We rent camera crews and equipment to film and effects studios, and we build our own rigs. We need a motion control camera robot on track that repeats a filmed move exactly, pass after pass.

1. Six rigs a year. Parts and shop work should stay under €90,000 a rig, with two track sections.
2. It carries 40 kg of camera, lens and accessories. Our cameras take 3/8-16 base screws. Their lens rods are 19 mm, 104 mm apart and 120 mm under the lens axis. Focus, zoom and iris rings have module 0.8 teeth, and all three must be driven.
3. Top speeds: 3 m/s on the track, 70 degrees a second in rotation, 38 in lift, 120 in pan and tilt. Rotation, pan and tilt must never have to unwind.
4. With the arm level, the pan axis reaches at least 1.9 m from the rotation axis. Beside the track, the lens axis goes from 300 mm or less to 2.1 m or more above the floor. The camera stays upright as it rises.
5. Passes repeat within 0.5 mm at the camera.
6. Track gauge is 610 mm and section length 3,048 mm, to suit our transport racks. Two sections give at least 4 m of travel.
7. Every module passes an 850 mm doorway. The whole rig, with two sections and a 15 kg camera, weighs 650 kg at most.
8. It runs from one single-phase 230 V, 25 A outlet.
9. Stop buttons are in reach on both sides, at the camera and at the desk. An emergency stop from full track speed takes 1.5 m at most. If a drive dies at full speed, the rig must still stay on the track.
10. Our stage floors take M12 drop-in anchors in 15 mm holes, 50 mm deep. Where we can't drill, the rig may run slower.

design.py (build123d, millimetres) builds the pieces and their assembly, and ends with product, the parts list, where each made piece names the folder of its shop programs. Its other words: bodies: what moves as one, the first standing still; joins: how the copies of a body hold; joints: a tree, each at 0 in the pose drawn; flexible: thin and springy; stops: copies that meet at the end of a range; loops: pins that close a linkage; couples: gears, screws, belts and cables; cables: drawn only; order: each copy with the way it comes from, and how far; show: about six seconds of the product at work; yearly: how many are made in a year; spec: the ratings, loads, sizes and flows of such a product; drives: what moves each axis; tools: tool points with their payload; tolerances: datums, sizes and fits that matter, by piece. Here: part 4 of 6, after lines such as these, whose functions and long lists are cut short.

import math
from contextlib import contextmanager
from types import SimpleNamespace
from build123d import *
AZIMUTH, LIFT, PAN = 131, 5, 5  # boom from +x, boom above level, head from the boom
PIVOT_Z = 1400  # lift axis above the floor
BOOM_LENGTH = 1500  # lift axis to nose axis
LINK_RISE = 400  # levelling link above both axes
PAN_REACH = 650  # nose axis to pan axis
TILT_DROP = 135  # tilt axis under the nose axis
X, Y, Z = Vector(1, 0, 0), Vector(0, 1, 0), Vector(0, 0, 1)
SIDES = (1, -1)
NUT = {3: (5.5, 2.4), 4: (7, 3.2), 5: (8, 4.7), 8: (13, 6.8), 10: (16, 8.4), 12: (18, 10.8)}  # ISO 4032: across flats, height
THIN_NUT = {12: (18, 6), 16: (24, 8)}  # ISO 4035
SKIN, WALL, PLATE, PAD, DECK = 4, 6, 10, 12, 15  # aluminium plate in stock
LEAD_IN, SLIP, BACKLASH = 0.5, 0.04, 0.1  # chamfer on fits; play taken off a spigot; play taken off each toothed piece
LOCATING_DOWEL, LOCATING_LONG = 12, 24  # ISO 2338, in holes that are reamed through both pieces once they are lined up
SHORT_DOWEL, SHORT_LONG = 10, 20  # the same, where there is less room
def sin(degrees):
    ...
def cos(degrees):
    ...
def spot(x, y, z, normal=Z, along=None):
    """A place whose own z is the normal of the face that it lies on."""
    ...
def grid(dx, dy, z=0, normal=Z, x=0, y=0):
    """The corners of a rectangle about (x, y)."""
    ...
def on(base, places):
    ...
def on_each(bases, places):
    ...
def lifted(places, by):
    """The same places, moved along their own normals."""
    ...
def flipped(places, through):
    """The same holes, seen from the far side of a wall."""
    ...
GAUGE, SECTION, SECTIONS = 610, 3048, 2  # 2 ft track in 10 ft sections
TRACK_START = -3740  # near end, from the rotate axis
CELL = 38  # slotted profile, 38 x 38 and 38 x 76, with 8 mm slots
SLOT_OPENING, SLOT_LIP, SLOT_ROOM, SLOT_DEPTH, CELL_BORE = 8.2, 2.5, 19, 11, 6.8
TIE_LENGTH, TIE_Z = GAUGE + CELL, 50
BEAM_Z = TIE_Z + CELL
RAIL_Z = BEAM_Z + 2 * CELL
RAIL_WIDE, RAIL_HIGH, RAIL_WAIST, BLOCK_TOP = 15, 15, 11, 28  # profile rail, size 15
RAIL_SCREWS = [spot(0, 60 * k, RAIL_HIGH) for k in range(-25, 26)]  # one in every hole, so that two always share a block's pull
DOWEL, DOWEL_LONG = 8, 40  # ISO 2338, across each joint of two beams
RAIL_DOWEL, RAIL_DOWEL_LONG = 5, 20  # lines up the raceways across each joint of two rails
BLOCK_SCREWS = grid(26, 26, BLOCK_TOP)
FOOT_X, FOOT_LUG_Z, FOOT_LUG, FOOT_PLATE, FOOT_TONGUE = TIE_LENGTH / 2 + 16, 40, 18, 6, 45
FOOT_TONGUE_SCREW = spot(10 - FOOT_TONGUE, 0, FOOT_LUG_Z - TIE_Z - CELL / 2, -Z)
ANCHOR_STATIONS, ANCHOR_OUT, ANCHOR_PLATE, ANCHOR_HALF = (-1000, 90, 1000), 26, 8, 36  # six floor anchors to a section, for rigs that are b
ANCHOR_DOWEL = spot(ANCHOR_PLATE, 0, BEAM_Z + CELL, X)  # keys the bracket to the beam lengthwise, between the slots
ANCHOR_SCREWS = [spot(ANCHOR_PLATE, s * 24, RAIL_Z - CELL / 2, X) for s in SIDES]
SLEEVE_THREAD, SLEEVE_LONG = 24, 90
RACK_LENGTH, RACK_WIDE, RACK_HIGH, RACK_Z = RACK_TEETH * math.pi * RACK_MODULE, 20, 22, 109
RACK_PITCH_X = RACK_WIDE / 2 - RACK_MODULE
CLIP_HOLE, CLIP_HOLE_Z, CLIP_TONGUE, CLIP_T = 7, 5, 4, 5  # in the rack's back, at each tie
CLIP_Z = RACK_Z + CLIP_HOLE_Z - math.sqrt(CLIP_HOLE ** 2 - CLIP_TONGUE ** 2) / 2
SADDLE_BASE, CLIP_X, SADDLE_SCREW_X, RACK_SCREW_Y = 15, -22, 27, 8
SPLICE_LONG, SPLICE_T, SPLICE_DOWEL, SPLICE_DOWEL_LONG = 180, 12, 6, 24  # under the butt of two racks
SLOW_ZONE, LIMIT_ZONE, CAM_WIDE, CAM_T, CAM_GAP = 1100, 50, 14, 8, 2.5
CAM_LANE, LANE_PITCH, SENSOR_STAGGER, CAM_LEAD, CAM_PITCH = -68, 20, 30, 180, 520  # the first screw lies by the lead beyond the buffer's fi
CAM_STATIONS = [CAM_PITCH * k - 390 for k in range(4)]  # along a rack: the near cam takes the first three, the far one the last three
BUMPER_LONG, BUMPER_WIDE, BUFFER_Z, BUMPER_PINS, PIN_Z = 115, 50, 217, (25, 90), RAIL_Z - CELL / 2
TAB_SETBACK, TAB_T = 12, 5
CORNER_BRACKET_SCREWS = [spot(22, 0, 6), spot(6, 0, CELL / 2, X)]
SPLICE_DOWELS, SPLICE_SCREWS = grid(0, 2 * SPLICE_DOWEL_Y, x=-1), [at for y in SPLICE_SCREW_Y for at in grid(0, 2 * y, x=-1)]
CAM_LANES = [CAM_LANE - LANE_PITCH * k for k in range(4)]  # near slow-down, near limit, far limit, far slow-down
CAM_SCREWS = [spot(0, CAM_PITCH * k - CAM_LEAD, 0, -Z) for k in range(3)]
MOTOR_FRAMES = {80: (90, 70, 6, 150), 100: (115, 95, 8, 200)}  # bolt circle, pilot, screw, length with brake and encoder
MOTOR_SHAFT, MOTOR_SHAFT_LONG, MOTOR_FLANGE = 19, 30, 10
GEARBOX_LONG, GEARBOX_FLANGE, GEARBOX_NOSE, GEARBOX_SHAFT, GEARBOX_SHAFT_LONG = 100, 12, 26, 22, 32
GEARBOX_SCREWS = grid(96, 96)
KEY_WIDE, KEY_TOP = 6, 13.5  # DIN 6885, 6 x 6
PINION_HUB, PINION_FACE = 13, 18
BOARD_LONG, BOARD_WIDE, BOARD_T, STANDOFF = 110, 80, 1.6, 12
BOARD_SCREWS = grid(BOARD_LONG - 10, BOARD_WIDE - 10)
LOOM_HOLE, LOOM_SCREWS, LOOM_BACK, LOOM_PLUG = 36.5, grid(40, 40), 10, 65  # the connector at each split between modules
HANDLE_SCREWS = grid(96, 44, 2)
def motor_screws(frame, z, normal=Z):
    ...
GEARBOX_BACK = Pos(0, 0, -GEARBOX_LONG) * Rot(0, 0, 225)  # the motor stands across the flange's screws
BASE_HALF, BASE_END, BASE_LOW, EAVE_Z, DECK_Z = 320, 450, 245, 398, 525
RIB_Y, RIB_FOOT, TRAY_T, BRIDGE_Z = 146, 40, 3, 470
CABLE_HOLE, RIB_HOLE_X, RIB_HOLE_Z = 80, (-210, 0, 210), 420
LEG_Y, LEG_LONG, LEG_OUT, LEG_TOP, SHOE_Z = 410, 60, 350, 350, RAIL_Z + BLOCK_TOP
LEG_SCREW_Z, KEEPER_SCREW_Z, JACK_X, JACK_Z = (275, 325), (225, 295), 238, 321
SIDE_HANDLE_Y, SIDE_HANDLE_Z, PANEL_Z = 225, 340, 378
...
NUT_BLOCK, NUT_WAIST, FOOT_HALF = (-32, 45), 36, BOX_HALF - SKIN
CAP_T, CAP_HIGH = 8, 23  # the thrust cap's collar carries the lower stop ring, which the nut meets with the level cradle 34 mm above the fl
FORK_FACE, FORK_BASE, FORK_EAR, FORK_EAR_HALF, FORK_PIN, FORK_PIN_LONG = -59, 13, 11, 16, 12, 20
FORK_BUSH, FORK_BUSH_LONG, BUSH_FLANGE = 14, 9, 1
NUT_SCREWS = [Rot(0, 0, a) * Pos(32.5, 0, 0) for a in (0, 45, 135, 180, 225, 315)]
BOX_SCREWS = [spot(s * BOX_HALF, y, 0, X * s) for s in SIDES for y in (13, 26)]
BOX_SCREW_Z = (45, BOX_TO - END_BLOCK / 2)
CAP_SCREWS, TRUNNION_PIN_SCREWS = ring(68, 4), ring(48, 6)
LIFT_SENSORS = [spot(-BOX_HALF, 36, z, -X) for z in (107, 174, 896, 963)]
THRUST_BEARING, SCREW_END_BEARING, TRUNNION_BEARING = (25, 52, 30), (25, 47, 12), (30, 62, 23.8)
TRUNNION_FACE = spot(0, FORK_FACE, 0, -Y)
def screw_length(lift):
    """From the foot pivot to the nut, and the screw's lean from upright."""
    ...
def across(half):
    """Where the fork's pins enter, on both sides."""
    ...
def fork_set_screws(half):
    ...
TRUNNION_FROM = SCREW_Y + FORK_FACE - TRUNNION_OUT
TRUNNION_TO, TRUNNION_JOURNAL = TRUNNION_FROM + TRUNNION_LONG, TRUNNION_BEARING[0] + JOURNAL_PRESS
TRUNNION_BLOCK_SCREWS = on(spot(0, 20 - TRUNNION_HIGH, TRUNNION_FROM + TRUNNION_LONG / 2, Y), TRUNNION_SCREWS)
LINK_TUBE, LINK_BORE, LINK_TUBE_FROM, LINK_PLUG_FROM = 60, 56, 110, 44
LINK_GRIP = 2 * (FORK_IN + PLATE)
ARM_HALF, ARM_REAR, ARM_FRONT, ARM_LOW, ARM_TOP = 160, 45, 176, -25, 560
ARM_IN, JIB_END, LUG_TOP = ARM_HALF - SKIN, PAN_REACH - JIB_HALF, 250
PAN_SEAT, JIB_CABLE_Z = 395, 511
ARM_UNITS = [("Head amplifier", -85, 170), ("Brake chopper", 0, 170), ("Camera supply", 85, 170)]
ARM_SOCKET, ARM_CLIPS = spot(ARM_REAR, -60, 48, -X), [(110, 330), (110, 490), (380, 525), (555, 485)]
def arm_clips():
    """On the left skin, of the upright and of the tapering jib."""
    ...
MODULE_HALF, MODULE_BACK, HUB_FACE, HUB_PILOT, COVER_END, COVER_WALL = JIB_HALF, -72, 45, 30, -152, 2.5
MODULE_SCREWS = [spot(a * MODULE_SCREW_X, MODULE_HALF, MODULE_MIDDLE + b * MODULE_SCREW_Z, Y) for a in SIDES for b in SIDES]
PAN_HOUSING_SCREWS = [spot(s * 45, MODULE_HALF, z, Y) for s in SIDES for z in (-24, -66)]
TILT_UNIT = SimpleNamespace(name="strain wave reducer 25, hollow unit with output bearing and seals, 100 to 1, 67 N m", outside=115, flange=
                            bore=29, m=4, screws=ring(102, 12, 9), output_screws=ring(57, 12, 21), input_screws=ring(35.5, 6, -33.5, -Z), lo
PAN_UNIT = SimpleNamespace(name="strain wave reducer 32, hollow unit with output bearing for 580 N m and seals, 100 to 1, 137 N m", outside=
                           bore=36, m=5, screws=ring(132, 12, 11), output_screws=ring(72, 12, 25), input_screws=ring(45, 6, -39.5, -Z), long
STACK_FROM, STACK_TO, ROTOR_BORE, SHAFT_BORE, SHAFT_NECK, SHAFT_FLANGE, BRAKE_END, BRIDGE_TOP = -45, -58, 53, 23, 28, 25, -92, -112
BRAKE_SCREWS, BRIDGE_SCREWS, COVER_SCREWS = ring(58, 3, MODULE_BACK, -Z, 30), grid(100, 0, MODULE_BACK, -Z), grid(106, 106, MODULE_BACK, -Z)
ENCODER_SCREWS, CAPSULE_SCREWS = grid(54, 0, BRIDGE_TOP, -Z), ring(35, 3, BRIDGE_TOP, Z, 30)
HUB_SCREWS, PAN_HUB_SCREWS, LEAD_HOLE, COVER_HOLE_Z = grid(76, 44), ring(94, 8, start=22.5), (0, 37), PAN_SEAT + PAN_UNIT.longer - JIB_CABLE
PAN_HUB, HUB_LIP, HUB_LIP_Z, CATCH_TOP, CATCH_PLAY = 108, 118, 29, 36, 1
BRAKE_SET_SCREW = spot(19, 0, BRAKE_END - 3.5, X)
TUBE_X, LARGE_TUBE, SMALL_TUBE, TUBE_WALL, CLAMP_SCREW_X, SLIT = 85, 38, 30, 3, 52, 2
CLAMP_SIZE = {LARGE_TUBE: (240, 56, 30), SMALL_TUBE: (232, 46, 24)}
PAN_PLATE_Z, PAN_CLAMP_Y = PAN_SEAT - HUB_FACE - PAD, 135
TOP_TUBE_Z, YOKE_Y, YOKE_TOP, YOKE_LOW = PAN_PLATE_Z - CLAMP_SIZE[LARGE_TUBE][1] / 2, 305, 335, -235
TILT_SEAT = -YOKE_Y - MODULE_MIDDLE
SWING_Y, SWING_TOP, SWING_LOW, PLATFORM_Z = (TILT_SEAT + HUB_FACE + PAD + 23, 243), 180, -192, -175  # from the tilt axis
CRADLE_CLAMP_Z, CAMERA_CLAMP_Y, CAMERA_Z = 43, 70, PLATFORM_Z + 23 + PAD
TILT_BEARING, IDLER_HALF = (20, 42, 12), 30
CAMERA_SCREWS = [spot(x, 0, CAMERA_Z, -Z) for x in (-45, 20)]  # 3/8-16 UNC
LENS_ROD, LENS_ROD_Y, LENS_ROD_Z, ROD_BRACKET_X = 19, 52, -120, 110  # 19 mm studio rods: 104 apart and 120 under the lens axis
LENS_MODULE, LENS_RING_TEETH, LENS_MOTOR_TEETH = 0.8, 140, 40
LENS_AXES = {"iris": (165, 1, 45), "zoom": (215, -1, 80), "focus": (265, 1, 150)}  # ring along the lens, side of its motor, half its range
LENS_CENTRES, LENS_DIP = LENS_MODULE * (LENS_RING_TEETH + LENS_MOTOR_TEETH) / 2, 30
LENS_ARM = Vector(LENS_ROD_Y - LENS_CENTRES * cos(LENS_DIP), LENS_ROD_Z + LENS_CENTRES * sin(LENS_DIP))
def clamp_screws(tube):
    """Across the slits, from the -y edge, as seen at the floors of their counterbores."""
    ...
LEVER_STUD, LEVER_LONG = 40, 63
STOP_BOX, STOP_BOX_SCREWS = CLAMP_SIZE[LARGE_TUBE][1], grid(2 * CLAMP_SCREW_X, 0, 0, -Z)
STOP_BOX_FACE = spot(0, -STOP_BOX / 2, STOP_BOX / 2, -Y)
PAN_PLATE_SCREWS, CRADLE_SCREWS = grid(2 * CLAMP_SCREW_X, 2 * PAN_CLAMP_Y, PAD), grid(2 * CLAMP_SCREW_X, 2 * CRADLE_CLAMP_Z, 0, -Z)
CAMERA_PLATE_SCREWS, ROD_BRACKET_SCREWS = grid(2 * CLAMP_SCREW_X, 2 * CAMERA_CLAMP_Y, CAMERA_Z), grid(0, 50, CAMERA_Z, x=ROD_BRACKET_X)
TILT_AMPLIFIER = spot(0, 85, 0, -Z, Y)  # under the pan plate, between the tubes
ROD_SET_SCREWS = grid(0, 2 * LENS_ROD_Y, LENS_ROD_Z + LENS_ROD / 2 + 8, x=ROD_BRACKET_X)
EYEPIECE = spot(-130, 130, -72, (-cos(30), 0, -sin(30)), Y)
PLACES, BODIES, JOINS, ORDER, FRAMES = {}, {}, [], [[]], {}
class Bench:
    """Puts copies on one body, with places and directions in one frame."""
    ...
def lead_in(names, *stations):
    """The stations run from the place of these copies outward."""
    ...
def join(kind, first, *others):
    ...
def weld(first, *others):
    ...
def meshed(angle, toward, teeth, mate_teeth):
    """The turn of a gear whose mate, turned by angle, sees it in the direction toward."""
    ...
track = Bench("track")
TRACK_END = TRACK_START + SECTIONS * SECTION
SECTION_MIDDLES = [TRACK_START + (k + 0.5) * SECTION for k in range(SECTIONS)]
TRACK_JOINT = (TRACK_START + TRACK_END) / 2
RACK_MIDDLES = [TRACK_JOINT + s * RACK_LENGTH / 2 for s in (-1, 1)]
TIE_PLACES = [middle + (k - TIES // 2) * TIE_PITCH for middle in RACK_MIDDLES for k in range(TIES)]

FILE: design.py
def lay_track():
    track.put("Tie", [Pos(0, y, TIE_Z + CELL / 2) for y in TIE_PLACES])
    for s in SIDES:
        ends = [Pos(s * TIE_LENGTH / 2, y, TIE_Z + CELL / 2) * Rot(0, 0, 90 - 90 * s) for y in TIE_PLACES]
        nuts = [CLIP_X, SADDLE_SCREW_X][s > 0], s * (GAUGE / 2 - CELL / 2 - 22)
        track.put("Slot nut", [Pos(x, y, BEAM_Z - SLOT_LIP) for y in TIE_PLACES for x in nuts], X * s, GAUGE / 2 + 20)
        track.put("Slot nut", on_each(ends, lifted([FOOT_TONGUE_SCREW], FOOT_LUG_Z - TIE_Z - SLOT_LIP)), X * s, 60)
        track.put("Foot bracket", ends, X * s)
        track.screws(6, 20, on_each(ends, [FOOT_TONGUE_SCREW]))
        track.screws(8, 25, [at * spot(FOOT_PLATE, 0, 0, X) for at in ends], "countersunk")
        with track.group(f"feet {s}", -Z, 30):
            track.put("Levelling foot", [Pos(s * FOOT_X, y, 0) for y in TIE_PLACES])
            track.put("Thin nut M12", [Pos(s * FOOT_X, y, FOOT_LUG_Z - THIN_NUT[12][1]) for y in TIE_PLACES], travel=30)
    for middle in SECTION_MIDDLES:
        ties = [y for y in TIE_PLACES if abs(y - middle) < SECTION / 2]
        for s in SIDES:
            x, slot = s * GAUGE / 2, BEAM_Z + CELL / 2
            follows = middle > SECTION_MIDDLES[0]
            with track.group(f"beam {len(PLACES.get('Beam', [])) + 1}", *((Y, 25, 150) if follows else (Z, 100))):
                facing_out = Pos(x, middle, 0) * Rot(0, 0, 90 - 90 * s)
                beam = track.put("Beam", facing_out * Pos(0, 0, BEAM_Z + CELL))
                if follows:
                    join("press", track.put("Joint dowel", spot(x, middle - (SECTION - DOWEL_LONG) / 2, slot, -Y), travel=25), beam)
                track.put("Nut strip", Pos(x, middle, RAIL_Z), -Y, SECTION)
                track.put("Slot nut", [spot(x - s * (CELL / 2 - SLOT_LIP), y, slot, -X * s) for y in ties], -Y, SECTION)
                rail = track.put("Rail", Pos(x, middle, RAIL_Z))
                if follows:
                    join("press", track.put("Rail dowel", spot(x, middle - (SECTION - RAIL_DOWEL_LONG) / 2, RAIL_Z + RAIL_HIGH / 2, -Y), travel=15), rail)
                anchors = [facing_out * Pos(CELL / 2, y, 0) for y in ANCHOR_STATIONS]
                track.put("Slot nut", on_each(anchors, lifted(ANCHOR_SCREWS, -ANCHOR_PLATE - SLOT_LIP)), -Y, SECTION)
                brackets = track.put("Anchor bracket", anchors, X * s)
                track.screws(6, 18, on_each(anchors, ANCHOR_SCREWS))
                for at, bracket in zip(anchors, brackets):
                    drive_dowels(track, "Short dowel", SHORT_LONG, [at * ANCHOR_DOWEL], bracket, beam)
                track.put("Anchor sleeve", on_each(anchors, [Pos(ANCHOR_OUT, 0, 0)]), Z, SLEEVE_LONG)
                track.screws(4, 20, on(Pos(x, middle, RAIL_Z), lifted(RAIL_SCREWS, -5.3)))
                for end in SIDES:
                    tab = spot(x + s * CELL / 2, middle + end * (SECTION / 2 - TAB_SETBACK), slot, Z * -end * s, X * s)
                    track.put("Slot nut", tab * spot(-SLOT_LIP, 36, 0, X), Y * end, 70)
                    track.put("Joining tab", tab, X * s)
                    track.screws(6, 14, [tab * spot(TAB_T, 36, 0, X)])
    for s in SIDES:
        corners = [Pos(s * (GAUGE - CELL) / 2, y, BEAM_Z) * Rot(0, 0, 90 + 90 * s) for y in TIE_PLACES]
        track.put("Corner bracket", corners)
        track.screws(6, 16, [at * hole for at in corners for hole in CORNER_BRACKET_SCREWS])
        joint = Pos(s * ((GAUGE + CELL) / 2 + 27), TRACK_JOINT, BEAM_Z + CELL / 2)
        track.put("Cap screw M8x45", joint * spot(0, -TAB_SETBACK - TAB_T, 0, -Y), travel=47)  # only draws the beams' ends together: 4 N m
        track.put("Nut M8", joint * spot(0, TAB_SETBACK + TAB_T, 0, Y), travel=13)
    track.put("Rack saddle", [Pos(0, y, BEAM_Z) for y in TIE_PLACES])
    track.screws(6, 25, [Pos(SADDLE_SCREW_X, y, BEAM_Z + SADDLE_BASE) for y in TIE_PLACES])
    for k, (middle, stations, lane) in enumerate(zip(RACK_MIDDLES, (CAM_STATIONS[:3], CAM_STATIONS[:0:-1]), CAM_LANES[::3])):
        with track.group(f"rack {k + 1}", Z, 60):
            track.put("Rack", Pos(0, middle, RACK_Z))
            brackets = [Pos(0, middle + y, RACK_Z) for y in stations]
            track.put("Cam bracket", brackets, -Z)
            track.screws(5, 12, on_each(brackets, [spot(-1, 0, -6, -Z)]))
            cam = brackets[0] * Pos(lane, 0, 0) * Rot(0, 0, 180 * k) * Pos(0, CAM_LEAD, 0)
            track.put("Limit cam", cam)
            track.screws(5, 12, lifted(on(cam, CAM_SCREWS), 6))
    butt = track.to(frame=Pos(0, TRACK_JOINT, RACK_Z))
    with butt.group("rack splice", -Z, 15):
        join("press", butt.put("Rack splice"), *butt.put("Splice dowel", lifted(SPLICE_DOWELS, -SPLICE_T), travel=15))
    butt.screws(5, 30, lifted(SPLICE_SCREWS, RACK_HIGH), "button")
    track.screws(5, 30, [Pos(-1, y + RACK_SCREW_Y, RACK_Z + RACK_HIGH) for y in RACK_MIDDLES], "button")
    track.put("Rack clip", [Pos(CLIP_X, y, CLIP_Z) for y in TIE_PLACES], -X, 15)
    track.screws(6, 35, [Pos(CLIP_X, y, CLIP_Z + CLIP_T) for y in TIE_PLACES], "countersunk")


def pin_bumpers():
    for y, s in ((TRACK_START, 1), (TRACK_END, -1)):
        end = track.to(frame=Pos(-GAUGE / 2, y, BUFFER_Z) * Rot(0, 0, 90 - 90 * s))
        with end.group(f"bumper {s}", Z, 60):
            body = end.put("Bumper body")
            end.unit([("Buffer", None), ("Buffer rod", None), ("Buffer pad", None)], spot(0, 0, 0, Y), Y, 160)
            end.put("Buffer cap", spot(0, 0, 0, Y), -Y, 40)
        for pin in end.put("Bumper pin", [spot(-s * BUMPER_WIDE / 2, at, PIN_Z - BUFFER_Z, -X * s, Z) for at in BUMPER_PINS], travel=80):
            join("snap", pin, body)


def pitched(degrees):
    """Raises +x by that angle."""
    return Rot(0, -degrees, 0)


def outward(s, y, x=0, z=0):
    """A place on the left or right flank, with its z outward and its y up."""
    return spot(x, s * y, z, Y * s, -X * s)


carriage = Bench("carriage")
column = Bench("column", Rot(0, 0, AZIMUTH))
boom = column.to("boom", Pos(0, 0, PIVOT_Z) * pitched(LIFT))
link = column.to("link", Pos(0, 0, PIVOT_Z + LINK_RISE) * Rot(0, 90 - LIFT, 0))
arm = boom.to("outer arm", Pos(BOOM_LENGTH, 0, 0) * pitched(-LIFT))
NUT_AT, LEAN = screw_length(LIFT)
actuator = column.to("actuator", Pos(FOOT_PIVOT[0], SCREW_Y, FOOT_PIVOT[1]) * Rot(0, LEAN, 0))
yoke = arm.to("yoke", Pos(PAN_REACH, 0, 0) * Rot(0, 0, PAN))
cradle = yoke.to("cradle", Pos(0, 0, -TILT_DROP))
pan_joint = arm.to(frame=spot(PAN_REACH, 0, PAN_SEAT, -Z, -Y))
pan_motor = pan_joint.to(frame=Pos(0, 0, -PAN_UNIT.longer))
tilt_joint = yoke.to(frame=spot(0, TILT_SEAT, -TILT_DROP, Y, -X))
slide = carriage.to(frame=Pos(0, DRIVE_Y, SLIDE_Z))
track_drive = slide.to(frame=spot(DRIVE_X, 0, 0, -Z))
rotate_drive = carriage.to(frame=Pos(0, ROTATE_DRIVE_Y, DECK_Z + MOUNT_RISE))
inlet = carriage.to(frame=HOOD_FACE)
front_door, rear_door = (column.to(frame=facet_place(k, DOOR_Z)) for k in (0, 4))


def fit_handles(bench, places):
    bench.put("Folding handle", places, travel=20)
    bench.screws(4, 8, [at * hole for at in places for hole in HANDLE_SCREWS], "button")


def fit_unit(bench, name, at, wall, head="cap", via=()):
    """A bought unit, screwed on from behind its wall."""
    m, holes = unit_screws(name)
    bench.reach_in(name, [at], 30, via)
    bench.screws(m, 10 if head == "countersunk" else 8 if wall < PAD else wall + 6, lifted(on(at, holes), wall), head)


def fit_board(bench, at, wall, head="cap"):
    feet = on(at, BOARD_SCREWS)
    bench.put("Standoff", feet, travel=10)
    bench.screws(3, 8, flipped(feet, wall), head)
    bench.put("Interface board", at * Pos(0, 0, STANDOFF), travel=20)
    bench.screws(3, 6, lifted(feet, STANDOFF + BOARD_T))


def fit_earth(bench, at, via=(), through=0):
    """The washer's teeth bite through the paint. Thin sheet takes the screw through it, and a nut."""
    if through:
        bench.screws(5, 12, flipped([at], through), "button")
    bench.reach_in("Toothed washer", [at], 15, via)
    bench.reach_in("Earth tag", lifted([at], 0.6), 15, via)
    if through:
        bench.put("Nut M5", lifted([at], 1.6), travel=15)
    else:
        bench.screws(5, 10, lifted([at], 1.6), via=via)


def fit_socket(bench, name, at, wall=3, via=()):
    bench.put(name, at, travel=20)
    bench.reach_in("Panel nut", flipped([at], wall), 40 if via else 15, via)


def fit_loom_connector(bench, at):
    bench.unit([("Loom socket", None), ("Loom plug", None)], at, (at * Pos(Z)).position - at.position, 15)
    bench.screws(4, 10, on(at, lifted(LOOM_SCREWS, 3)))


def fit_clips(bench, places, via=()):
    """Inside a skin, for the ties of the leads."""
    bench.reach_in("Cable clip", flipped(places, SKIN), 15, via)
    bench.screws(4, 8, places, "button")


def fit_dowels(bench, places, owner):
    """Each is pressed half way into its owner, and stands out along its own z."""
    for pin in bench.put("Locating dowel", lifted(places, -LOCATING_LONG / 2), travel=15):
        join("press", pin, owner)


def drive_dowels(bench, name, long, places, *pieces):
    """Driven in flush, through pieces that have been screwed together and reamed from that side."""
    for pin in bench.put(name, lifted(places, -long), travel=long + 2):
        join("press", pin, *pieces)


def fit_sensors(bench, places, wall, sunk):
    """Each is set in its hole by a nut on either side of the wall."""
    bench.put("Proximity sensor", lifted(places, -sunk), travel=sunk + 2)
    bench.put("Panel nut", places, travel=65 - sunk)
    bench.put("Panel nut", flipped(places, wall), travel=sunk)


def fit_gear_drive(bench, name, motor, rotor, frame, turn):
    """A gearbox on its plate, with the pinion keyed on its output and the motor clamped in its input."""
    shaft = bench.to(f"{name.lower()} pinion", Rot(0, 0, turn) * Pos(0, 0, GEARBOX_NOSE + 1))
    parts = [(f"{name} gearbox", None), (f"{name} gearbox input", f"{name.lower()} rotor"), (f"{name} gearbox output", shaft.body, turn)]
    _, hub, output = bench.unit(parts, way=-Z, travel=130)
    bench.screws(8, 25, flipped(GEARBOX_SCREWS, GEARBOX_FLANGE))
    join("press", shaft.put(f"{name} pinion", travel=35), output)
    shaft.screws(5, 8, [spot(KEY_TOP + 8, 0, PINION_HUB / 2, X)], "set")
    join("clamp", hub, bench.unit([(motor, None), (rotor, f"{name.lower()} rotor")], GEARBOX_BACK, -Z, 35)[1])
    m = MOTOR_FRAMES[frame][2]
    bench.screws(m, 20, on(GEARBOX_BACK, motor_screws(frame, -MOTOR_FLANGE, -Z)))


def weld_carriage():
    half_turns = [Rot(0, 0, 0), Rot(0, 0, 180)]
    deck = carriage.put("Deck", Pos(0, 0, DECK_Z))
    ribs = carriage.put("Carriage rib", half_turns, -Z)
    weld(carriage.put("Slip ring bridge", Pos(0, 0, BRIDGE_Z), X, 400), *ribs)
    hangers = [carriage.put(name, Pos(x, 0, 0), Y) for name, x in (("Slide hanger left", ROD_FROM - PAD), ("Slide hanger right", ROD_TO))]
    sides = carriage.put("Carriage side", [spot(s * BASE_HALF, 0, 0, X * s, Y * s) for s in SIDES])
    ends = carriage.put("Carriage end", [outward(s, BASE_END) for s in SIDES])
    hoods = [carriage.put("Inlet hood", half_turns[0], Y, 150), carriage.put("Drive hood", half_turns[1], -Y, 150)]
    weld(carriage.put("Drive box", half_turns[1], -Y, 150), deck, hoods[1])
    weld(deck, *ribs, *sides, *hoods, *carriage.put("Guard post", [*GUARD_POSTS, *COVER_POSTS, SPRING_POST]))
    for side in sides:
        weld(side, *ribs, *ends, *hoods)
    for hanger in hangers:
        weld(hanger, ribs[0], ends[0])
    for hood_plate, end in zip(hoods, ends):
        weld(hood_plate, end)


def fit_track_drive():
    rolled = math.degrees((DRIVE_Y - RACK_MIDDLES[0] + RACK_LENGTH / 2) / (DRIVE_X - RACK_PITCH_X))
    slide.put("Motor slide")
    slide.put("Slide bearing", BUSH_PLACES)
    slide.screws(5, 20, on_each(BUSH_PLACES, lifted(BUSH_SCREWS, PAD)))
    fit_gear_drive(track_drive, "Track", "Track motor", "Track rotor", 100, (180 - rolled) % (360 / TRACK_PINION_TEETH))
    rods = slide.put("Slide rod", [spot(ROD_FROM, s * ROD_Y, ROD_Z - SLIDE_Z, X) for s in SIDES], travel=100)
    for rod, collar in zip(rods, slide.put("Clamp collar", [spot(ROD_FROM + BUSH_LONG + 2 * SLIDE_FLOAT, s * ROD_Y, ROD_Z - SLIDE_Z, X, Y * s) for s in SIDES], travel=80)):
        join("clamp", collar, rod)
    slide.put("Pinch spacer", Pos(*PINCH_PIVOT), -Z)
    with slide.group("pinch lever", -Z, 40):
        lever = slide.put("Pinch lever", Pos(0, 0, -LEVER_DROP))
        slide.unit([("Pinch stud", None), ("Pinch wheel", "pinch wheel")], Pos(PINCH_X, 0, PINCH_Z - SLIDE_Z), -Z, 30)
        slide.put("Pinch nut", Pos(PINCH_X, 0, -LEVER_DROP), travel=15)
    under = spot(*PINCH_PIVOT, -LEVER_DROP - PAD - PINCH_PLAY, -Z)
    slide.put("Pinch washer", under, travel=5)
    slide.screws(8, 40, lifted([under], 2))
    join("snap", slide.put("Pinch pin", spot(*PINCH_LOCK, 0, Z, -X), travel=60), lever)
    fit_sensors(slide, [Pos(x, y, 0) for x, y in TRACK_SENSORS], PAD, SLIDE_Z - RACK_Z - CAM_T - CAM_GAP)


def fit_rotate_drive():
    rotate_drive.put("Mount post", lifted(MOUNT_POSTS, -MOUNT_RISE), travel=20)
    with carriage.group("rotate drive", Z, 280):
        mount = rotate_drive.put("Rotate mount")
        join("press", rotate_drive.put("Mount bush", MOUNT_POSTS[0], travel=15), mount)
        fit_gear_drive(rotate_drive, "Rotate", "Servo motor", "Servo rotor", 80, meshed(AZIMUTH, -90, ROTATE_PINION_TEETH, RING_TEETH) % (360 / ROTATE_PINION_TEETH))
    above, below = lifted(MOUNT_POSTS, PAD + 0.1), flipped(MOUNT_POSTS, MOUNT_RISE + DECK)
    rotate_drive.put("Rod washer", above, travel=5)
    rotate_drive.screws(10, 55, lifted(above, 2.5))
    for at in below:
        x = math.copysign(MOUNT_POSTS[0].position.X, at.position.X)
        via = [rotate_drive.point(x, y, at.position.Z - down) for y, down in ((at.position.Y, 32), (70, 32), (70, DECK_Z - BASE_LOW))]
        rotate_drive.reach_in("Rod washer", [at], 25, via)
        rotate_drive.reach_in("Nut M10", lifted([at], 2.5), 25, via)
    rotate_drive.put("Mesh spring", MESH_SPRING, Z, 30)
    rotate_drive.put("Spring washer", lifted([MESH_SPRING], MESH_SPRING_FITTED), Z, 30)
    rotate_drive.put("Cap screw M6x70, thread lock", lifted([MESH_SPRING], MESH_SPRING_FITTED + 1.6), travel=72)


def build_carriage():
    corners = [Pos(s * GAUGE / 2, y, 0) * Rot(0, 0, 90 - 90 * s) for s in SIDES for y in (LEG_Y, -LEG_Y)]
    carriage.put("Rail block", on_each(corners, [Pos(0, 0, RAIL_Z)]), Y, TRACK_END + LEG_Y + 40)
    carriage.put("Block shoe", on_each(corners, [Pos(0, 0, SHOE_Z)]))
    carriage.screws(4, 16, on_each(corners, lifted(BLOCK_SCREWS, RAIL_Z + PAD)), "countersunk")
    with carriage.group("carriage", Z, 200):
        weld_carriage()
        for s in SIDES:
            carriage.put("Corner leg", corners[1 - s:3 - s], X * s)
        for at in corners:
            carriage.screws(10, 20, on(at, [spot(BASE_HALF - WALL - GAUGE / 2, 0, z, -X) for z in LEG_SCREW_Z]), via=[(at * Pos(-80, 0, z)).position for z in (300, 150)])
        fit_rotate_drive()
        with carriage.group("track drive", -Z, 330):
            fit_track_drive()
        fit_sensors(carriage, [spot(DATUM_R, 0, DECK_Z - DECK, -Z)], DECK, TABLE_Z - DECK_Z - RING_FACE - DATUM_FLAG - DATUM_GAP)
        carriage.screws(8, 25, [spot(x, DRIVE_Y + s * ROD_Y, ROD_Z, X * way) for s in SIDES for x, way in ((ROD_FROM - PAD, -1), (ROD_TO + PAD, 1))], "countersunk")
        with carriage.group("inlet", inlet.way(Z)):
            inlet.put("Inlet panel")
            inlet.put("Umbilical socket", INLET_PLUG, travel=30)
            inlet.screws(4, 10, on(INLET_PLUG, grid(40, 40, 3)))
            inlet.put("Nut M4", on(INLET_PLUG, grid(40, 40, -3, -Z)), travel=10)
            inlet.put("Inlet backshell", INLET_PLUG, -Z, 15)
            for name, at in zip(("Camera socket", "Stop socket", "Panel socket"), INLET_SIGNALS):
                fit_socket(inlet, name, at)
            fit_earth(inlet, INLET_EARTH, through=3)
        inlet.screws(4, 8, lifted(INLET_SCREWS, 3), "button")
        for k, at in enumerate(outward(a, BASE_END, b * JACK_X, JACK_Z) for a in SIDES for b in SIDES):
            mount = carriage.to(frame=at)
            with mount.group(f"jack mount {k + 1}", Z, 30):
                mount.put("Jack mount")
                mount.put("Jack key")
                mount.screws(6, 20, JACK_KEY_SCREWS, "countersunk")
            mount.screws(10, 25, JACK_SCREWS, "bright")
        carriage.unit([("Slewing outer ring", None), ("Slewing inner ring", "column", AZIMUTH)], Pos(0, 0, SLEW_Z))
        carriage.screws(12, 40, lifted(SLEW_OUTER_SCREWS, SLEW_Z + SLEW_WIDE - 13))
        carriage.put("Ring guard", travel=80)
        carriage.screws(6, 16, on_each(GUARD_POSTS, [spot(POST_D / 2 + GUARD_T, 0, POST_HOLE_Z, X)]), "button")
        table = column.to(frame=Pos(0, 0, TABLE_Z))
        table.put("Table hub")
        with table.group("turntable", Z, 60):
            plate = table.put("Turntable")
            fit_dowels(table, [*flipped(RING_DOWELS, DECK), *COLUMN_DOWELS], plate)
            table.put("Ring gear", Pos(0, 0, -DECK - RING_FACE), -Z)
            table.screws(8, 30, RING_SCREWS, "countersunk")
            flag = spot(0, DATUM_R, -DECK - RING_FACE, -Z)
            with table.group("datum flag", -Z, 20):
                table.screws(8, 20, lifted([flag], NUT[8][1]))
                table.put("Nut M8", flag, Z, 22)
        table.screws(12, 70, SLEW_INNER_SCREWS)
        with table.group("slip ring", Z, 150):
            table.unit([("Slip ring housing", None), ("Slip ring shaft", "carriage", -AZIMUTH)])
            carriage.put("Slip ring mount", on(Pos(0, 0, TABLE_Z + SLIP_SHAFT_Z), SLIP_SHAFT_SCREWS), travel=12)
        table.screws(5, 16, lifted(SLIP_RING_SCREWS, 6))
        fit_loom_connector(table, Pos(0, 0, 6))
        carriage.screws(4, 10, on(Pos(0, 0, BRIDGE_Z), SLIP_SHAFT_SCREWS))
        carriage.put("Pinion cover", way=-Y, travel=140)
        carriage.screws(6, 16, on_each(COVER_POSTS, [spot(POST_D / 2 + 2, 0, POST_HOLE_Z, X)]), "button")
        for x, s in [(x, s) for s in SIDES for x in RIB_HOLE_X]:
            carriage.reach_in("Entry plate", [spot(x, s * (RIB_Y - WALL), RIB_HOLE_Z, -Y * s)], 70, [carriage.point(x, s * (RIB_Y - WALL - 70), BASE_LOW - 150)])
        fit_earth(carriage, CARRIAGE_EARTH, [carriage.point(100, 60, z) for z in (DECK_Z - 125, BASE_LOW - 150)])
        with carriage.group("tray", -Z, 170):
            carriage.put("Equipment tray")
            for name, x, y in TRAY_UNITS:
                fit_unit(carriage, name, Pos(x, y, BASE_LOW), TRAY_T)
            fit_board(carriage, Pos(TRAY_BOARD_X, 0, BASE_LOW), TRAY_T)
            fit_earth(carriage, TRAY_EARTH, through=TRAY_T)
        carriage.screws(5, 8, TRAY_SCREWS)
        for s in SIDES:
            side = carriage.to(frame=spot(s * BASE_HALF, 0, 0, X * s, Y * s))
            side.put("Service panel", Pos(0, PANEL_Z, 0))
            side.screws(4, 8, on(Pos(0, PANEL_Z, 0), PANEL_SCREWS), "button")
            fit_handles(side, [Pos(a * SIDE_HANDLE_Y, SIDE_HANDLE_Z, 0) for a in SIDES])
    carriage.screws(8, 25, on_each(corners, on(Pos(0, 0, SHOE_Z), SHOE_SCREWS)))
    for s in SIDES:
        carriage.put("Keeper plate", corners[1 - s:3 - s], X * s)
    carriage.screws(4, 10, on_each(corners, [spot(LEG_OUT - GAUGE / 2 + 3, 0, z, X) for z in KEEPER_SCREW_Z]), "countersunk")


def build_column():
    halves, doorway = [Rot(0, 0, 0), Rot(0, 0, 180)], [column.point(x, 0, DOOR_Z + 100) for x in (0, FLAT + 80)]
    with column.group("column", Z, 90):
        foot = column.put("Column foot", Pos(0, 0, TABLE_Z))
        shells = [column.put("Column shell", halves[0], Y, 280)]
        weld(shells[0], column.put("Shelf rib", way=-Y))
        shells.append(column.put("Column shell", halves[1], -Y, 280))
        top = column.put("Column top", Pos(0, 0, COLUMN_TOP))
        weld(top, *column.put("Link post", [Pos(0, y, 0) for y in (FORK_IN, -FORK_IN - PLATE)]))
        shoulders = [column.put("Column shoulder", at, X * s) for at, s in zip(halves, SIDES)]
        shelf = column.put("Actuator shelf", way=X)
        for gusset in GUSSETS:
            weld(column.put(f"{gusset} shelf gusset", way=X), shelf, shells[0], foot)
        weld(shells[0], shells[1], shelf)
        weld(top, *shoulders)
        for shell in shells:
            weld(shell, foot, top, *shoulders)
        for at, s in zip(halves, SIDES):
            cheek = column.put("Cheek", outward(s, BOOM_IN, z=PIVOT_Z), Z)
            column.screws(10, 25, [spot(x, s * CHEEK_SCREW_Y, COLUMN_TOP, -Z) for x in CHEEK_SCREW_X], spare=COLUMN_TOP - TABLE_Z)
            drive_dowels(column, "Locating dowel", LOCATING_LONG, on(at, lifted(CHEEK_DOWELS, CHEEK_Z - CHEEK_LAND + CHEEK_TOE)), cheek, top)
            column.put("Corbel", at, Y * s)
            column.screws(8, 16, on(at, [spot(x, FLAT - SKIN, CORBEL_SCREW_Z, -Y) for x in CORBEL_SCREW_X]), via=doorway)
            stop = column.to(frame=at * facet_place(2, STOP_Z))
            stop.unit([("Stop button", None), ("Stop button head", None)])
            stop.reach_in("Stop button nut", [spot(0, 0, -SKIN, -Z)], 60, doorway)
        fit_handles(column, [facet_place(k, COLUMN_HANDLE_Z) for k in (1, 3, 5, 7)])
        fit_earth(column, COLUMN_EARTH, doorway)
        fit_clips(column, [facet_place(k, COLUMN_CLIP_Z) * Pos(COLUMN_CLIP_X, 0, 0) for k in (3, 7)], doorway)
        for k in (5, 1):
            fit_socket(column, "Panel socket", facet_place(k, COLUMN_SOCKET_Z) * Pos(COLUMN_SOCKET_X, 0, 0), SKIN, doorway)
        fit_loom_connector(column, Pos(0, LOOM_Y, CHEEK_Z))
    holes = lifted(COLUMN_SCREWS, TABLE_Z + PAD)
    for at, way in zip(holes, (Y, X)):  # under the shelf
        column.screws(10, 25, [at], via=[column.point(*at.position + Z * 27 + way * 300)])
    column.screws(10, 25, holes[2:])


def close_column():
    for name, bench in (("Front door", front_door), ("Rear door", rear_door)):
        with bench.group(name.lower(), Z, 170):
            bench.put(name)
            for unit, x, y in DOOR_UNITS[name]:
                fit_unit(bench, unit, Pos(x, y, 0) * Rot(0, 180, 0), DOOR_T, "countersunk")
            fit_earth(bench, DOOR_EARTH, through=DOOR_T)
            if bench is rear_door:
                fit_board(bench, Pos(0, DOOR_BOARD_Y, 0) * Rot(0, 180, 0), DOOR_T, "countersunk")
            else:
                bench.put("Door grommet", DOOR_GROMMET, travel=10)
        bench.screws(4, 8, DOOR_SCREWS, "countersunk")


def fit_pivot_bearing(bench, fork_body):
    housing = bench.put("Bearing housing", travel=20)
    bench.screws(6, 20, lifted(HOUSING_SCREWS, 10), "countersunk")
    cup, cone = bench.unit([("Taper bearing cup", None), ("Taper bearing cone", fork_body)], Pos(0, 0, TAPER_Z), travel=25)
    join("press", cup, housing)
    join("glue", bench.put("Pivot seal", travel=10), housing)
    return housing, cone


def fit_pivot_pin(bench, housing, cone, opening):
    """A bolt through the pin's bore draws it into the cone, against a sleeve on the cone's inner face. Sleeve and cap come in from the side of the opening."""
    bench.put("Pivot shim", Pos(0, 0, PIN_SEAT), travel=10)
    join("press", cone, bench.put("Pivot pin", travel=70))
    bench.screws(6, 20, lifted(PIN_SCREWS, PIN_TOP), "countersunk")
    bench.put("Grease nipple", Pos(0, 0, PIN_TOP), travel=10)
    back = FRAMES[housing].to(frame=Pos(0, 0, HOUSING_BACK))
    cap, clear = join("press", back.copy("Grease cap"), housing), Vector(back.point(z=-20))
    lead_in([cap], back.point(), clear, clear + Vector(opening) * 300)

def build_boom():
    with boom.group("boom", Z, 700):
        floor = boom.put("Boom floor")
        pad = weld(boom.put("Nut pad", way=Y), floor)
        webs = boom.put("Boom bulkhead", [Pos(x, 0, 0) for x in BULKHEADS])
        weld(floor, *webs)
        sides, ends, walls, plates = [], [], [], []
        for s, name in zip(SIDES, ("Boom side left", "Boom side right")):
            inner, between = (PRONG_IN, PRONG_IN + SKIN) if s > 0 else (-PRONG_IN - SKIN, -BOOM_IN)
            wall = weld(boom.put("Prong wall", Pos(0, inner, 0), X), webs[-1], floor)
            skins = [boom.put(piece, Pos(0, between, 0), Y * s) for piece in ("Prong top", "Prong chin")]
            end = boom.put("Prong end", Pos(0, NOSE_BRACKET_Y, 0) if s > 0 else Pos(2 * PRONG_END - PAD, -NOSE_BRACKET_Y, 0) * Rot(0, 0, 180), Y * s)
            weld(wall, end, *skins)
            weld(floor, skins[1])
            ends.append(end)
            walls.append(wall)
            plates.append(weld(boom.put("Pivot plate", spot(0, BOOM_IN - PAD if s > 0 else -BOOM_IN, 0, -Y), Y * s), floor))
            sides.append(boom.put(name, Pos(0, BOOM_HALF if s > 0 else -BOOM_IN, 0), Y * s))
            weld(sides[-1], floor, end, *webs, *skins, plates[-1])
        weld(pad, sides[0], webs[1])
        top = weld(boom.put("Boom top"), *sides, *webs, *walls)
        weld(boom.put("Boom flange", Pos(BOOM_REAR - PAD, 0, 0), -X), top, floor, *sides, *plates)
        bearings = [fit_pivot_bearing(boom.to(frame=outward(s, BOOM_IN)), "column") for s in SIDES]
        for s, end in zip(SIDES, ends):
            bracket = boom.put("Nose bracket", spot(BOOM_LENGTH, s * ARM_IN, 0, Y * s), X)
            boom.screws(8, 25, [spot(PRONG_END + PAD, s * NOSE_BRACKET_Y + y, z, X) for y, z in NOSE_BRACKET_SCREWS])
            drive_dowels(boom, "Short dowel", SHORT_LONG, [spot(PRONG_END + PAD, s * NOSE_BRACKET_Y, z, X) for z in NOSE_DOWEL_Z], bracket, end)
        boom.reach_in("Boom grommet", [spot(BULKHEADS[0], LOOM_Y, BOOM_LOOM_Z, -X)], BULKHEADS[0] - 100, [boom.point(100, LOOM_Y, -100)])
        boom.put("Boom grommet", spot(BULKHEADS[-1] + SKIN, LOOM_Y, BOOM_LOOM_Z, X), travel=500)
        hatch = boom.to(frame=spot(NOSE_COVER[0], BOOM_HALF, NOSE_COVER[1], Y))
        fit_clips(boom, [outward(1, BOOM_HALF, x, z) for x, z in PRONG_CLIPS], [hatch.point(z=z) for z in (-SKIN - 15, 40)])
        hatch.put("Nose cover")
        hatch.screws(4, 8, lifted(NOSE_COVER_SCREWS, 3), "countersunk")
        fit_handles(boom, [outward(s, BOOM_HALF, x, z) for s in SIDES for x, z in BOOM_HANDLES])
        fit_clips(boom, [outward(1, BOOM_HALF, x, z) for x, z in BOOM_CLIPS])
    for s, bearing in zip(SIDES, bearings):
        fit_pivot_pin(column.to(frame=outward(s, BOOM_IN, z=PIVOT_Z)), *bearing, column.way(-X))


def fit_fork(bench, name, half, pillow):
    """A fork on its trunnion, in the two bearings of a pillow block, is pinned to the foot or the nut block."""
    trunnion = bench.to(frame=TRUNNION_FACE)
    with bench.group(name.lower(), -Y, 70):
        fork = bench.put(name)
        pin = trunnion.put("Trunnion", travel=10)
        trunnion.screws(6, 20, flipped(TRUNNION_PIN_SCREWS, FORK_BASE), "countersunk")
        with pillow.group(f"pillow block on {pillow.body}", Z, 80):
            housing = pillow.put("Trunnion block")
            for at, side in ((Pos(0, 0, TRUNNION_FROM), -Z), (Pos(0, 0, TRUNNION_TO - TRUNNION_BEARING[2]), Z)):
                outer, inner = pillow.unit([("Trunnion bearing outer", None), ("Trunnion bearing inner", bench.body)], at, side, 20)
                join("press", outer, housing)
                join("press", inner, pin)
                if side == -Z:
                    trunnion.put("Trunnion spacer")
        trunnion.put("Trunnion washer", Pos(0, 0, TRUNNION_TO), travel=5)
        trunnion.put("Cap screw M12x25, thread lock", Pos(0, 0, TRUNNION_TO + 3), travel=27)
    drive_dowels(bench, "Fork pin", FORK_PIN_LONG, across(half + BUSH_FLANGE + FORK_EAR), fork)
    for at in fork_set_screws(half):
        bench.screws(5, 10, [at], "set", [bench.point(4 * at.position.X, 0, at.position.Z - 12)])


def build_actuator():
    nut, screw = actuator.to("lift nut", Pos(0, 0, NUT_AT)), actuator.to("lift screw")
    pillows = [column.to(frame=spot(FOOT_PIVOT[0], SCREW_Y + FORK_FACE, FOOT_PIVOT[1], -Y)), boom.to(frame=spot(NUT_PIVOT[0], SCREW_Y + FORK_FACE, NUT_PIVOT[1], -Y, -X))]
    with column.group("actuator", Y, 150):
        spindle = screw.copy("Lift screw")
        actuator.step([spindle, nut.copy("Lift nut", Pos(0, 0, NUT_BLOCK[1]))])
        with nut.group("nut block", -Z, NUT_AT + 60):
            join("press", nut.put("Nut block"), *nut.put("Guide bush", [Pos(x, y, NUT_BLOCK[1] - 25) for x, y in GUIDES], travel=30),
                 *nut.put("Guide bush", [spot(x, y, NUT_BLOCK[0] + 25, -Z) for x, y in GUIDES], travel=30), *nut.put("Fork bush", across(NUT_WAIST), travel=10))
        nut.screws(8, 25, lifted(NUT_SCREWS, NUT_BLOCK[1] + 12))
        join("glue", actuator.put("Stop ring", Pos(0, 0, SCREW_FROM + CAP_HIGH), -Z, 105), actuator.put("Thrust cap", Pos(0, 0, SCREW_FROM), -Z, 90))
        _, inner = actuator.unit([("Thrust bearing outer", None), ("Thrust bearing inner", screw.body)], Pos(0, 0, SCREW_FROM - THRUST_BEARING[2]), -Z, 70)
        screw.put("Screw lock nut", spot(0, 0, SCREW_FROM - THRUST_BEARING[2], -Z), travel=40)
        coupling = join("clamp", screw.put("Coupling", way=-Z, travel=25), spindle)
        with actuator.group("actuator foot", -Z, 100):
            join("press", actuator.put("Actuator foot"), *actuator.put("Fork bush", across(FOOT_HALF), travel=10))
        for at in lifted(CAP_SCREWS, SCREW_FROM + CAP_T):
            actuator.screws(5, 16, [at], "countersunk", [actuator.point(4 * at.position.X, 4 * at.position.Y, at.position.Z + 18)])
        actuator.put("Guide rod", [Pos(x, y, 0) for x, y in GUIDES], travel=BOX_TO)
        buffer = actuator.put("Stop ring", Pos(0, 0, BOX_TO - END_BLOCK - STOP_RING), travel=30)
        _, end = actuator.unit([("Screw bearing outer", None), ("Screw bearing inner", screw.body)], Pos(0, 0, SCREW_TO), travel=20)
        join("press", spindle, inner, end)
        actuator.put("Bearing spring", Pos(0, 0, SCREW_TO + SCREW_END_BEARING[2]), travel=20)
        join("glue", buffer, head := actuator.put("Actuator head", travel=30))
        join("press", actuator.put("Actuator cap", Pos(0, 0, BOX_TO), travel=10), head)
        fit_fork(actuator, "Foot fork", FOOT_HALF, pillows[0])
        fit_fork(nut, "Nut fork", NUT_WAIST, pillows[1])
        with actuator.group("actuator box", Y, 70):
            actuator.put("Actuator box")
            fit_sensors(actuator, LIFT_SENSORS, SKIN, SKIN + 3)
        actuator.screws(6, 12, [at for z in BOX_SCREW_Z for at in on(Pos(0, 0, z), BOX_SCREWS)], "button")
        motor = Pos(0, 0, FOOT_LOW) * Rot(0, 0, -90)
        join("clamp", coupling, actuator.unit([("Servo motor", None), ("Servo rotor", screw.body)], motor, -Z, 35)[1])
        actuator.screws(6, 20, on(motor, motor_screws(80, -MOTOR_FLANGE, -Z)))
    for at in TRUNNION_BLOCK_SCREWS:
        pillows[0].screws(8, 30, [at], via=[pillows[0].point(x, 70, at.position.Z) for x in (at.position.X, 300)])
    pillows[1].screws(8, 30, TRUNNION_BLOCK_SCREWS)


def pin_link(bench):
    bench.put("Link pin", spot(0, LINK_GRIP / 2 - LINK_PIN_L, 0, Y), travel=60)
    bench.put("Lock nut M12", spot(0, -LINK_GRIP / 2, 0, -Y), travel=20)


def build_link():
    with link.group("link", Z, BOOM_LENGTH):
        tube = link.put("Link tube")
        for at, body in ((Location(), "column"), (Pos(0, 0, BOOM_LENGTH) * Rot(0, 180, 0), "outer arm")):
            end = link.to(frame=at)
            join("glue", tube, end.put("Link plug", way=-Z))
            with end.group(f"rod end on {body}", -Z, 30):
                end.unit([("Rod end", None), ("Rod end ball", body)])
                end.put("Thin nut M16", Pos(0, 0, LINK_PLUG_FROM - THIN_NUT[16][1]), travel=35)
    pin_link(column.to(frame=Pos(0, 0, PIVOT_Z + LINK_RISE)))


def build_joint(front, name, unit, output, turn):
    """The pan or tilt joint, from its housing to its hub and cover."""
    bench, axis = front.to(frame=Pos(0, 0, -unit.longer)), name.lower()
    rotor, hub, core = bench.to(f"{axis} rotor"), front.to(output, Rot(0, 0, turn)), bench.to(output, Rot(0, 0, turn))
    housing = front.put(f"{name} housing")
    join("glue", bench.put("Head stator", travel=70), housing)
    with front.group(f"{axis} reducer", Z, 120):
        front.unit([(f"{name} reducer case", None), (f"{name} reducer output", output, turn), (f"{name} reducer input", rotor.body)])
        shaft = rotor.put(f"{name} rotor shaft", way=-Z, travel=10)
        front.to(rotor.body).screws(unit.m - 1, 30, lifted(unit.input_screws, SHAFT_FLANGE))
        join("glue", rotor.put("Head rotor", way=-Z, travel=65), shaft)
    if unit is TILT_UNIT:
        front.screws(unit.m, 16, unit.screws)
    with front.group(f"{axis} hub", Z, 170):
        tube = join("press", core.put("Cable tube"), hub.put(f"{name} hub", way=-Z, travel=160))
    hub.screws(unit.m, 20, lifted(unit.output_screws, 13))
    if unit is PAN_UNIT:
        front.put("Catch ring", travel=40)
        front.screws(unit.m, 45, lifted(unit.screws, CATCH_TOP - unit.flange))
    bench.unit([("Head brake", None), ("Brake hub", rotor.body)], way=-Z, travel=40)
    bench.screws(3, 25, lifted(BRAKE_SCREWS, MODULE_BACK - BRAKE_END))
    rotor.screws(4, 5, [BRAKE_SET_SCREW * Pos(0, 0, -SLIP / 2)], "set")
    join("glue", rotor.put("Encoder ring", way=-Z, travel=15), shaft)
    join("glue", core.put("Output ring", way=-Z, travel=10), tube)
    with bench.group(f"{axis} bridge", -Z, 45):
        bench.put("Joint bridge")
        bench.put("Encoder head", travel=45)
        bench.screws(3, 8, lifted(ENCODER_SCREWS, 2))
        join("glue", tube, bench.unit([("Capsule body", None), ("Capsule rotor", output)], way=-Z, travel=20)[1])
        bench.screws(3, 6, CAPSULE_SCREWS, "button")
    bench.screws(4, 8, lifted(BRIDGE_SCREWS, 2))
    bench.put(f"{name} cover", way=-Z, travel=80)
    bench.screws(4, 12, lifted(COVER_SCREWS, 4))


def build_outer_arm():
    with arm.group("outer arm", X, 150):
        back = arm.put("Arm back")
        weld(back, *arm.put("Link lug", [Pos(0, y, 0) for y in (FORK_IN, -FORK_IN - PLATE)], -X))
        rib = weld(arm.put("Arm rib", way=X), back)
        front, top = arm.put("Arm front", way=-Z), arm.put("Arm top")
        weld(rib, front, top)
        end = weld(arm.put("Jib end", way=X), front, top)
        for s, name in zip(SIDES, ("Arm side left", "Arm side right")):
            lug = weld(arm.put("Arm lug", spot(0, ARM_IN - PAD if s > 0 else -ARM_IN, 0, -Y), Y * s), back)
            weld(arm.put(name, way=Y * s), back, front, top, end, lug)
        bearings = [fit_pivot_bearing(arm.to(frame=outward(s, ARM_IN)), "boom") for s in SIDES]
        for name, y, z in ARM_UNITS:
            fit_unit(arm, name, spot(ARM_FRONT - SKIN, y, z, -X), SKIN, "countersunk", [arm.point(x, y, 190) for x in (ARM_FRONT - SKIN - 30, -100)])
        fit_loom_connector(arm, ARM_SOCKET)
        fit_clips(arm, arm_clips(), [arm.point(x, 80, 450) for x in (110, -100)])
        with arm.group("pan joint", X, 30):
            build_joint(pan_joint, "Pan", PAN_UNIT, "yoke", -PAN)
        pan_joint.screws(8, 25, lifted(PAN_HOUSING_SCREWS, PAD))
    for s, bearing in zip(SIDES, bearings):
        fit_pivot_pin(boom.to(frame=spot(BOOM_LENGTH, s * ARM_IN, 0, Y * s)), *bearing, arm.way(-Z))
    pin_link(arm.to(frame=Pos(0, 0, LINK_RISE)))


TUBE_NAMES = {LARGE_TUBE: "Large", SMALL_TUBE: "Small"}


class Clamp:
    """A twin clamp at (y, z), with its bores along one way and its tapped edge toward another."""

    def __init__(self, bench, tube, y, z, bores, edge, way):
        self.bench, self.tube = bench.to(frame=spot(0, y, z, bores, edge.cross(bores))), tube
        self.name = bench.put(f"{TUBE_NAMES[tube]} clamp", spot(0, y, z, bores, edge.cross(bores)), way, 40)

    def screw_across(self, side):
        """Through its face, into the tapped edge of another clamp or of a block."""
        self.bench.screws(6, 40 if self.tube == LARGE_TUBE else 35, grid(2 * CLAMP_SCREW_X, 0, side * CLAMP_SIZE[self.tube][2] / 2, Z * side))

    def tighten(self, tubes):
        self.bench.screws(6, 30, clamp_screws(self.tube))
        join("clamp", self.name, *tubes)

    def tighten_by_hand(self, tubes):
        """By two levers, which are reset to point up."""
        seats = lifted(clamp_screws(self.tube), CLAMP_SIZE[self.tube][1] / 2 - 16)
        self.bench.put("Lever washer", seats, travel=5)
        self.bench.put("Clamping lever", [at * Pos(0, 0, 1.6) * Rot(0, 0, 90) for at in seats], travel=LEVER_STUD + 2)
        join("clamp", self.name, *tubes)


def tube_pair(bench, name, y, z, along, way, travel):
    return bench.put(name, [spot(s * TUBE_X, y, z, along) for s in SIDES], way, travel)


def plug_tubes(bench, tubes, d, y, low, top):
    for z, way in ((low, -Z), (top, Z)):
        for tube, plug in zip(tubes, tube_pair(bench, f"{TUBE_NAMES[d]} tube plug", y, z, way, way, 15)):
            join("press", plug, tube)


def build_head():
    large, small = CLAMP_SIZE[LARGE_TUBE], CLAMP_SIZE[SMALL_TUBE]
    with yoke.group("pan plate", -Z, 30):
        yoke.put("Pan plate", Pos(0, 0, PAN_PLATE_Z))
        across = [Clamp(yoke, LARGE_TUBE, s * PAN_CLAMP_Y, TOP_TUBE_Z, Y, Z, -Z) for s in SIDES]
        yoke.screws(6, 25, lifted(PAN_PLATE_SCREWS, PAN_PLATE_Z))
        fit_unit(yoke, "Head amplifier", Pos(0, 0, PAN_PLATE_Z) * TILT_AMPLIFIER, PAD, via=[yoke.point(0, TILT_AMPLIFIER.position.Y, 200)])
    yoke.screws(6, 25, flipped(lifted(PAN_HUB_SCREWS, PAN_PLATE_Z), 0))
    top_tubes = tube_pair(yoke, "Top tube", 0, TOP_TUBE_Z, Y, Y, 500)
    hangers = {}
    for s, tube, name in ((-1, LARGE_TUBE, "Drive tube"), (1, SMALL_TUBE, "Idler tube")):
        with yoke.group(f"yoke corner {s}", Y * s, 40):
            across.append(Clamp(yoke, LARGE_TUBE, s * (YOKE_Y - CLAMP_SIZE[tube][1] / 2 - large[2] / 2), TOP_TUBE_Z, Y, -Z, Z))
            corner = Clamp(yoke, tube, s * YOKE_Y, TOP_TUBE_Z, Z, -Y * s, Y * s)
            across[-1].screw_across(-s)
        hangers[s] = tube_pair(yoke, name, s * YOKE_Y, 0, Z, -Z, 50)
        corner.tighten(hangers[s])
        plug_tubes(yoke, hangers[s], tube, s * YOKE_Y, YOKE_LOW, YOKE_TOP)
    for clamp in across:
        clamp.tighten(top_tubes)
    station = yoke.to(frame=Pos(0, -YOKE_Y, TOP_TUBE_Z + large[2] / 2))
    station.put("Stop box")
    station.screws(6, 40, lifted(STOP_BOX_SCREWS, large[2]))
    station.unit([("Stop button", None), ("Stop button head", None)], STOP_BOX_FACE, -Y)

    def cradle_side(s, y):
        plate = cradle.to(frame=spot(0, y + s * (small[1] / 2 + PAD), 0, -Y * s, X * s))
        name = plate.put("Cradle plate", way=Z, travel=10)
        clamps = [Clamp(cradle, SMALL_TUBE, y, k * CRADLE_CLAMP_Z, Z, Y * s, -Y * s) for k in SIDES]
        plate.screws(6, 25, CRADLE_SCREWS, "countersunk")
        return plate, name, clamps

    with yoke.group("tilt drive", -Z, 200):
        build_joint(tilt_joint, "Tilt", TILT_UNIT, "cradle", 0)
        holders = [Clamp(yoke, LARGE_TUBE, -YOKE_Y, k * (MODULE_HALF + large[2] / 2) - TILT_DROP, Z, Y, Z * k) for k in SIDES]
        tilt_joint.screws(8, 40, lifted([*MODULE_SCREWS, *on(Rot(0, 0, 180), MODULE_SCREWS)], large[2]))
        with cradle.group("drive cradle plate", Y, 20):
            plate, _, right = cradle_side(-1, SWING_Y[0])
        plate.screws(6, 25, lifted(HUB_SCREWS, PAD))
    for clamp in holders:
        clamp.tighten_by_hand(hangers[-1])
    with yoke.group("idler", -Z, 170):
        idler = yoke.to(frame=spot(0, YOKE_Y - small[1] / 2, -TILT_DROP, -Y))
        housing = idler.put("Idler block")
        holders = [Clamp(yoke, SMALL_TUBE, YOKE_Y, k * (IDLER_HALF + small[2] / 2) - TILT_DROP, Z, -Y, Z * k) for k in SIDES]
        for clamp, k in zip(holders, SIDES):
            clamp.screw_across(k)
        with cradle.group("idler cradle plate", -Y, 20):
            plate, name, left = cradle_side(1, SWING_Y[1])
            axle = plate.put("Tilt axle", way=-Z, travel=15)
            outer, inner = idler.unit([("Tilt bearing outer", None), ("Tilt bearing inner", "cradle")], Pos(0, 0, -TILT_BEARING[2]), -Z, 15)
            join("press", axle, name, inner)
        join("press", outer, housing)  # by a split plate in the gap behind the cradle plate, which bears on the outer ring alone
    for clamp in holders:
        clamp.tighten_by_hand(hangers[1])
    with cradle.group("cradle", -Z, 260):
        cradle.put("Camera plate")
        along = [Clamp(cradle, SMALL_TUBE, s * CAMERA_CLAMP_Y, PLATFORM_Z, Y, Z, -Z) for s in SIDES]
        cradle.screws(6, 25, CAMERA_PLATE_SCREWS, "countersunk")
        cradle.put("Rod bracket")
        cradle.screws(6, 35, lifted(ROD_BRACKET_SCREWS, 24))
        rods = dict(zip(SIDES, cradle.put("Lens rod", [spot(ROD_BRACKET_X - 10, s * LENS_ROD_Y, LENS_ROD_Z, X) for s in SIDES], travel=30)))
        cradle.screws(6, 8, lifted(ROD_SET_SCREWS, -SLIP / 2), "set")
        platform = tube_pair(cradle, "Platform tube", 0, PLATFORM_Z, Y, Y, 300)
        swings = []
        for s, y in zip((-1, 1), SWING_Y):
            with cradle.group(f"cradle corner {s}", Y * s, 30):
                along.append(Clamp(cradle, SMALL_TUBE, y - s * (small[1] + small[2]) / 2, PLATFORM_Z, Y, Z, Z))
                corner = Clamp(cradle, SMALL_TUBE, y, PLATFORM_Z, Z, -Y * s, Y * s)
                along[-1].screw_across(-s)
            swings.append(tube_pair(cradle, "Swing tube", y, 0, Z, Z, 40))
            corner.tighten(swings[-1])
            plug_tubes(cradle, swings[-1], SMALL_TUBE, y, SWING_LOW, SWING_TOP)
        for clamp in along:
            clamp.tighten(platform)
    for clamps, tubes in zip((right, left), swings):
        for clamp in clamps:
            clamp.tighten(tubes)
    mount_camera(rods)


def lens_motor_place(axis):
    x, side, _ = LENS_AXES[axis]
    return spot(x, side * LENS_CENTRES * cos(LENS_DIP), -LENS_CENTRES * sin(LENS_DIP), X, (0, side * LENS_ARM.X, LENS_ARM.Y))


def mount_camera(rods):
    rings = [cradle.to(f"{axis} ring").copy("Lens ring", spot(x, 0, 0, X)) for axis, (x, *_) in LENS_AXES.items()]
    lead_in([cradle.copy("Camera"), cradle.copy("Eyecup", EYEPIECE), *rings], cradle.point(), cradle.point(z=45), cradle.point(700, 0, 45))
    cradle.put("Camera screw", lifted(CAMERA_SCREWS, PAD), travel=25)
    for axis, (_, side, _) in LENS_AXES.items():
        arm_turn = math.degrees(math.atan2(LENS_ARM.Y, side * LENS_ARM.X))
        turn = meshed(0, 90 - side * (90 + LENS_DIP), LENS_MOTOR_TEETH, LENS_RING_TEETH) - arm_turn
        case, _ = cradle.unit([("Lens motor", None), ("Lens motor gear", f"{axis} motor", turn)], lens_motor_place(axis), X, 180)
        join("clamp", case, rods[side])
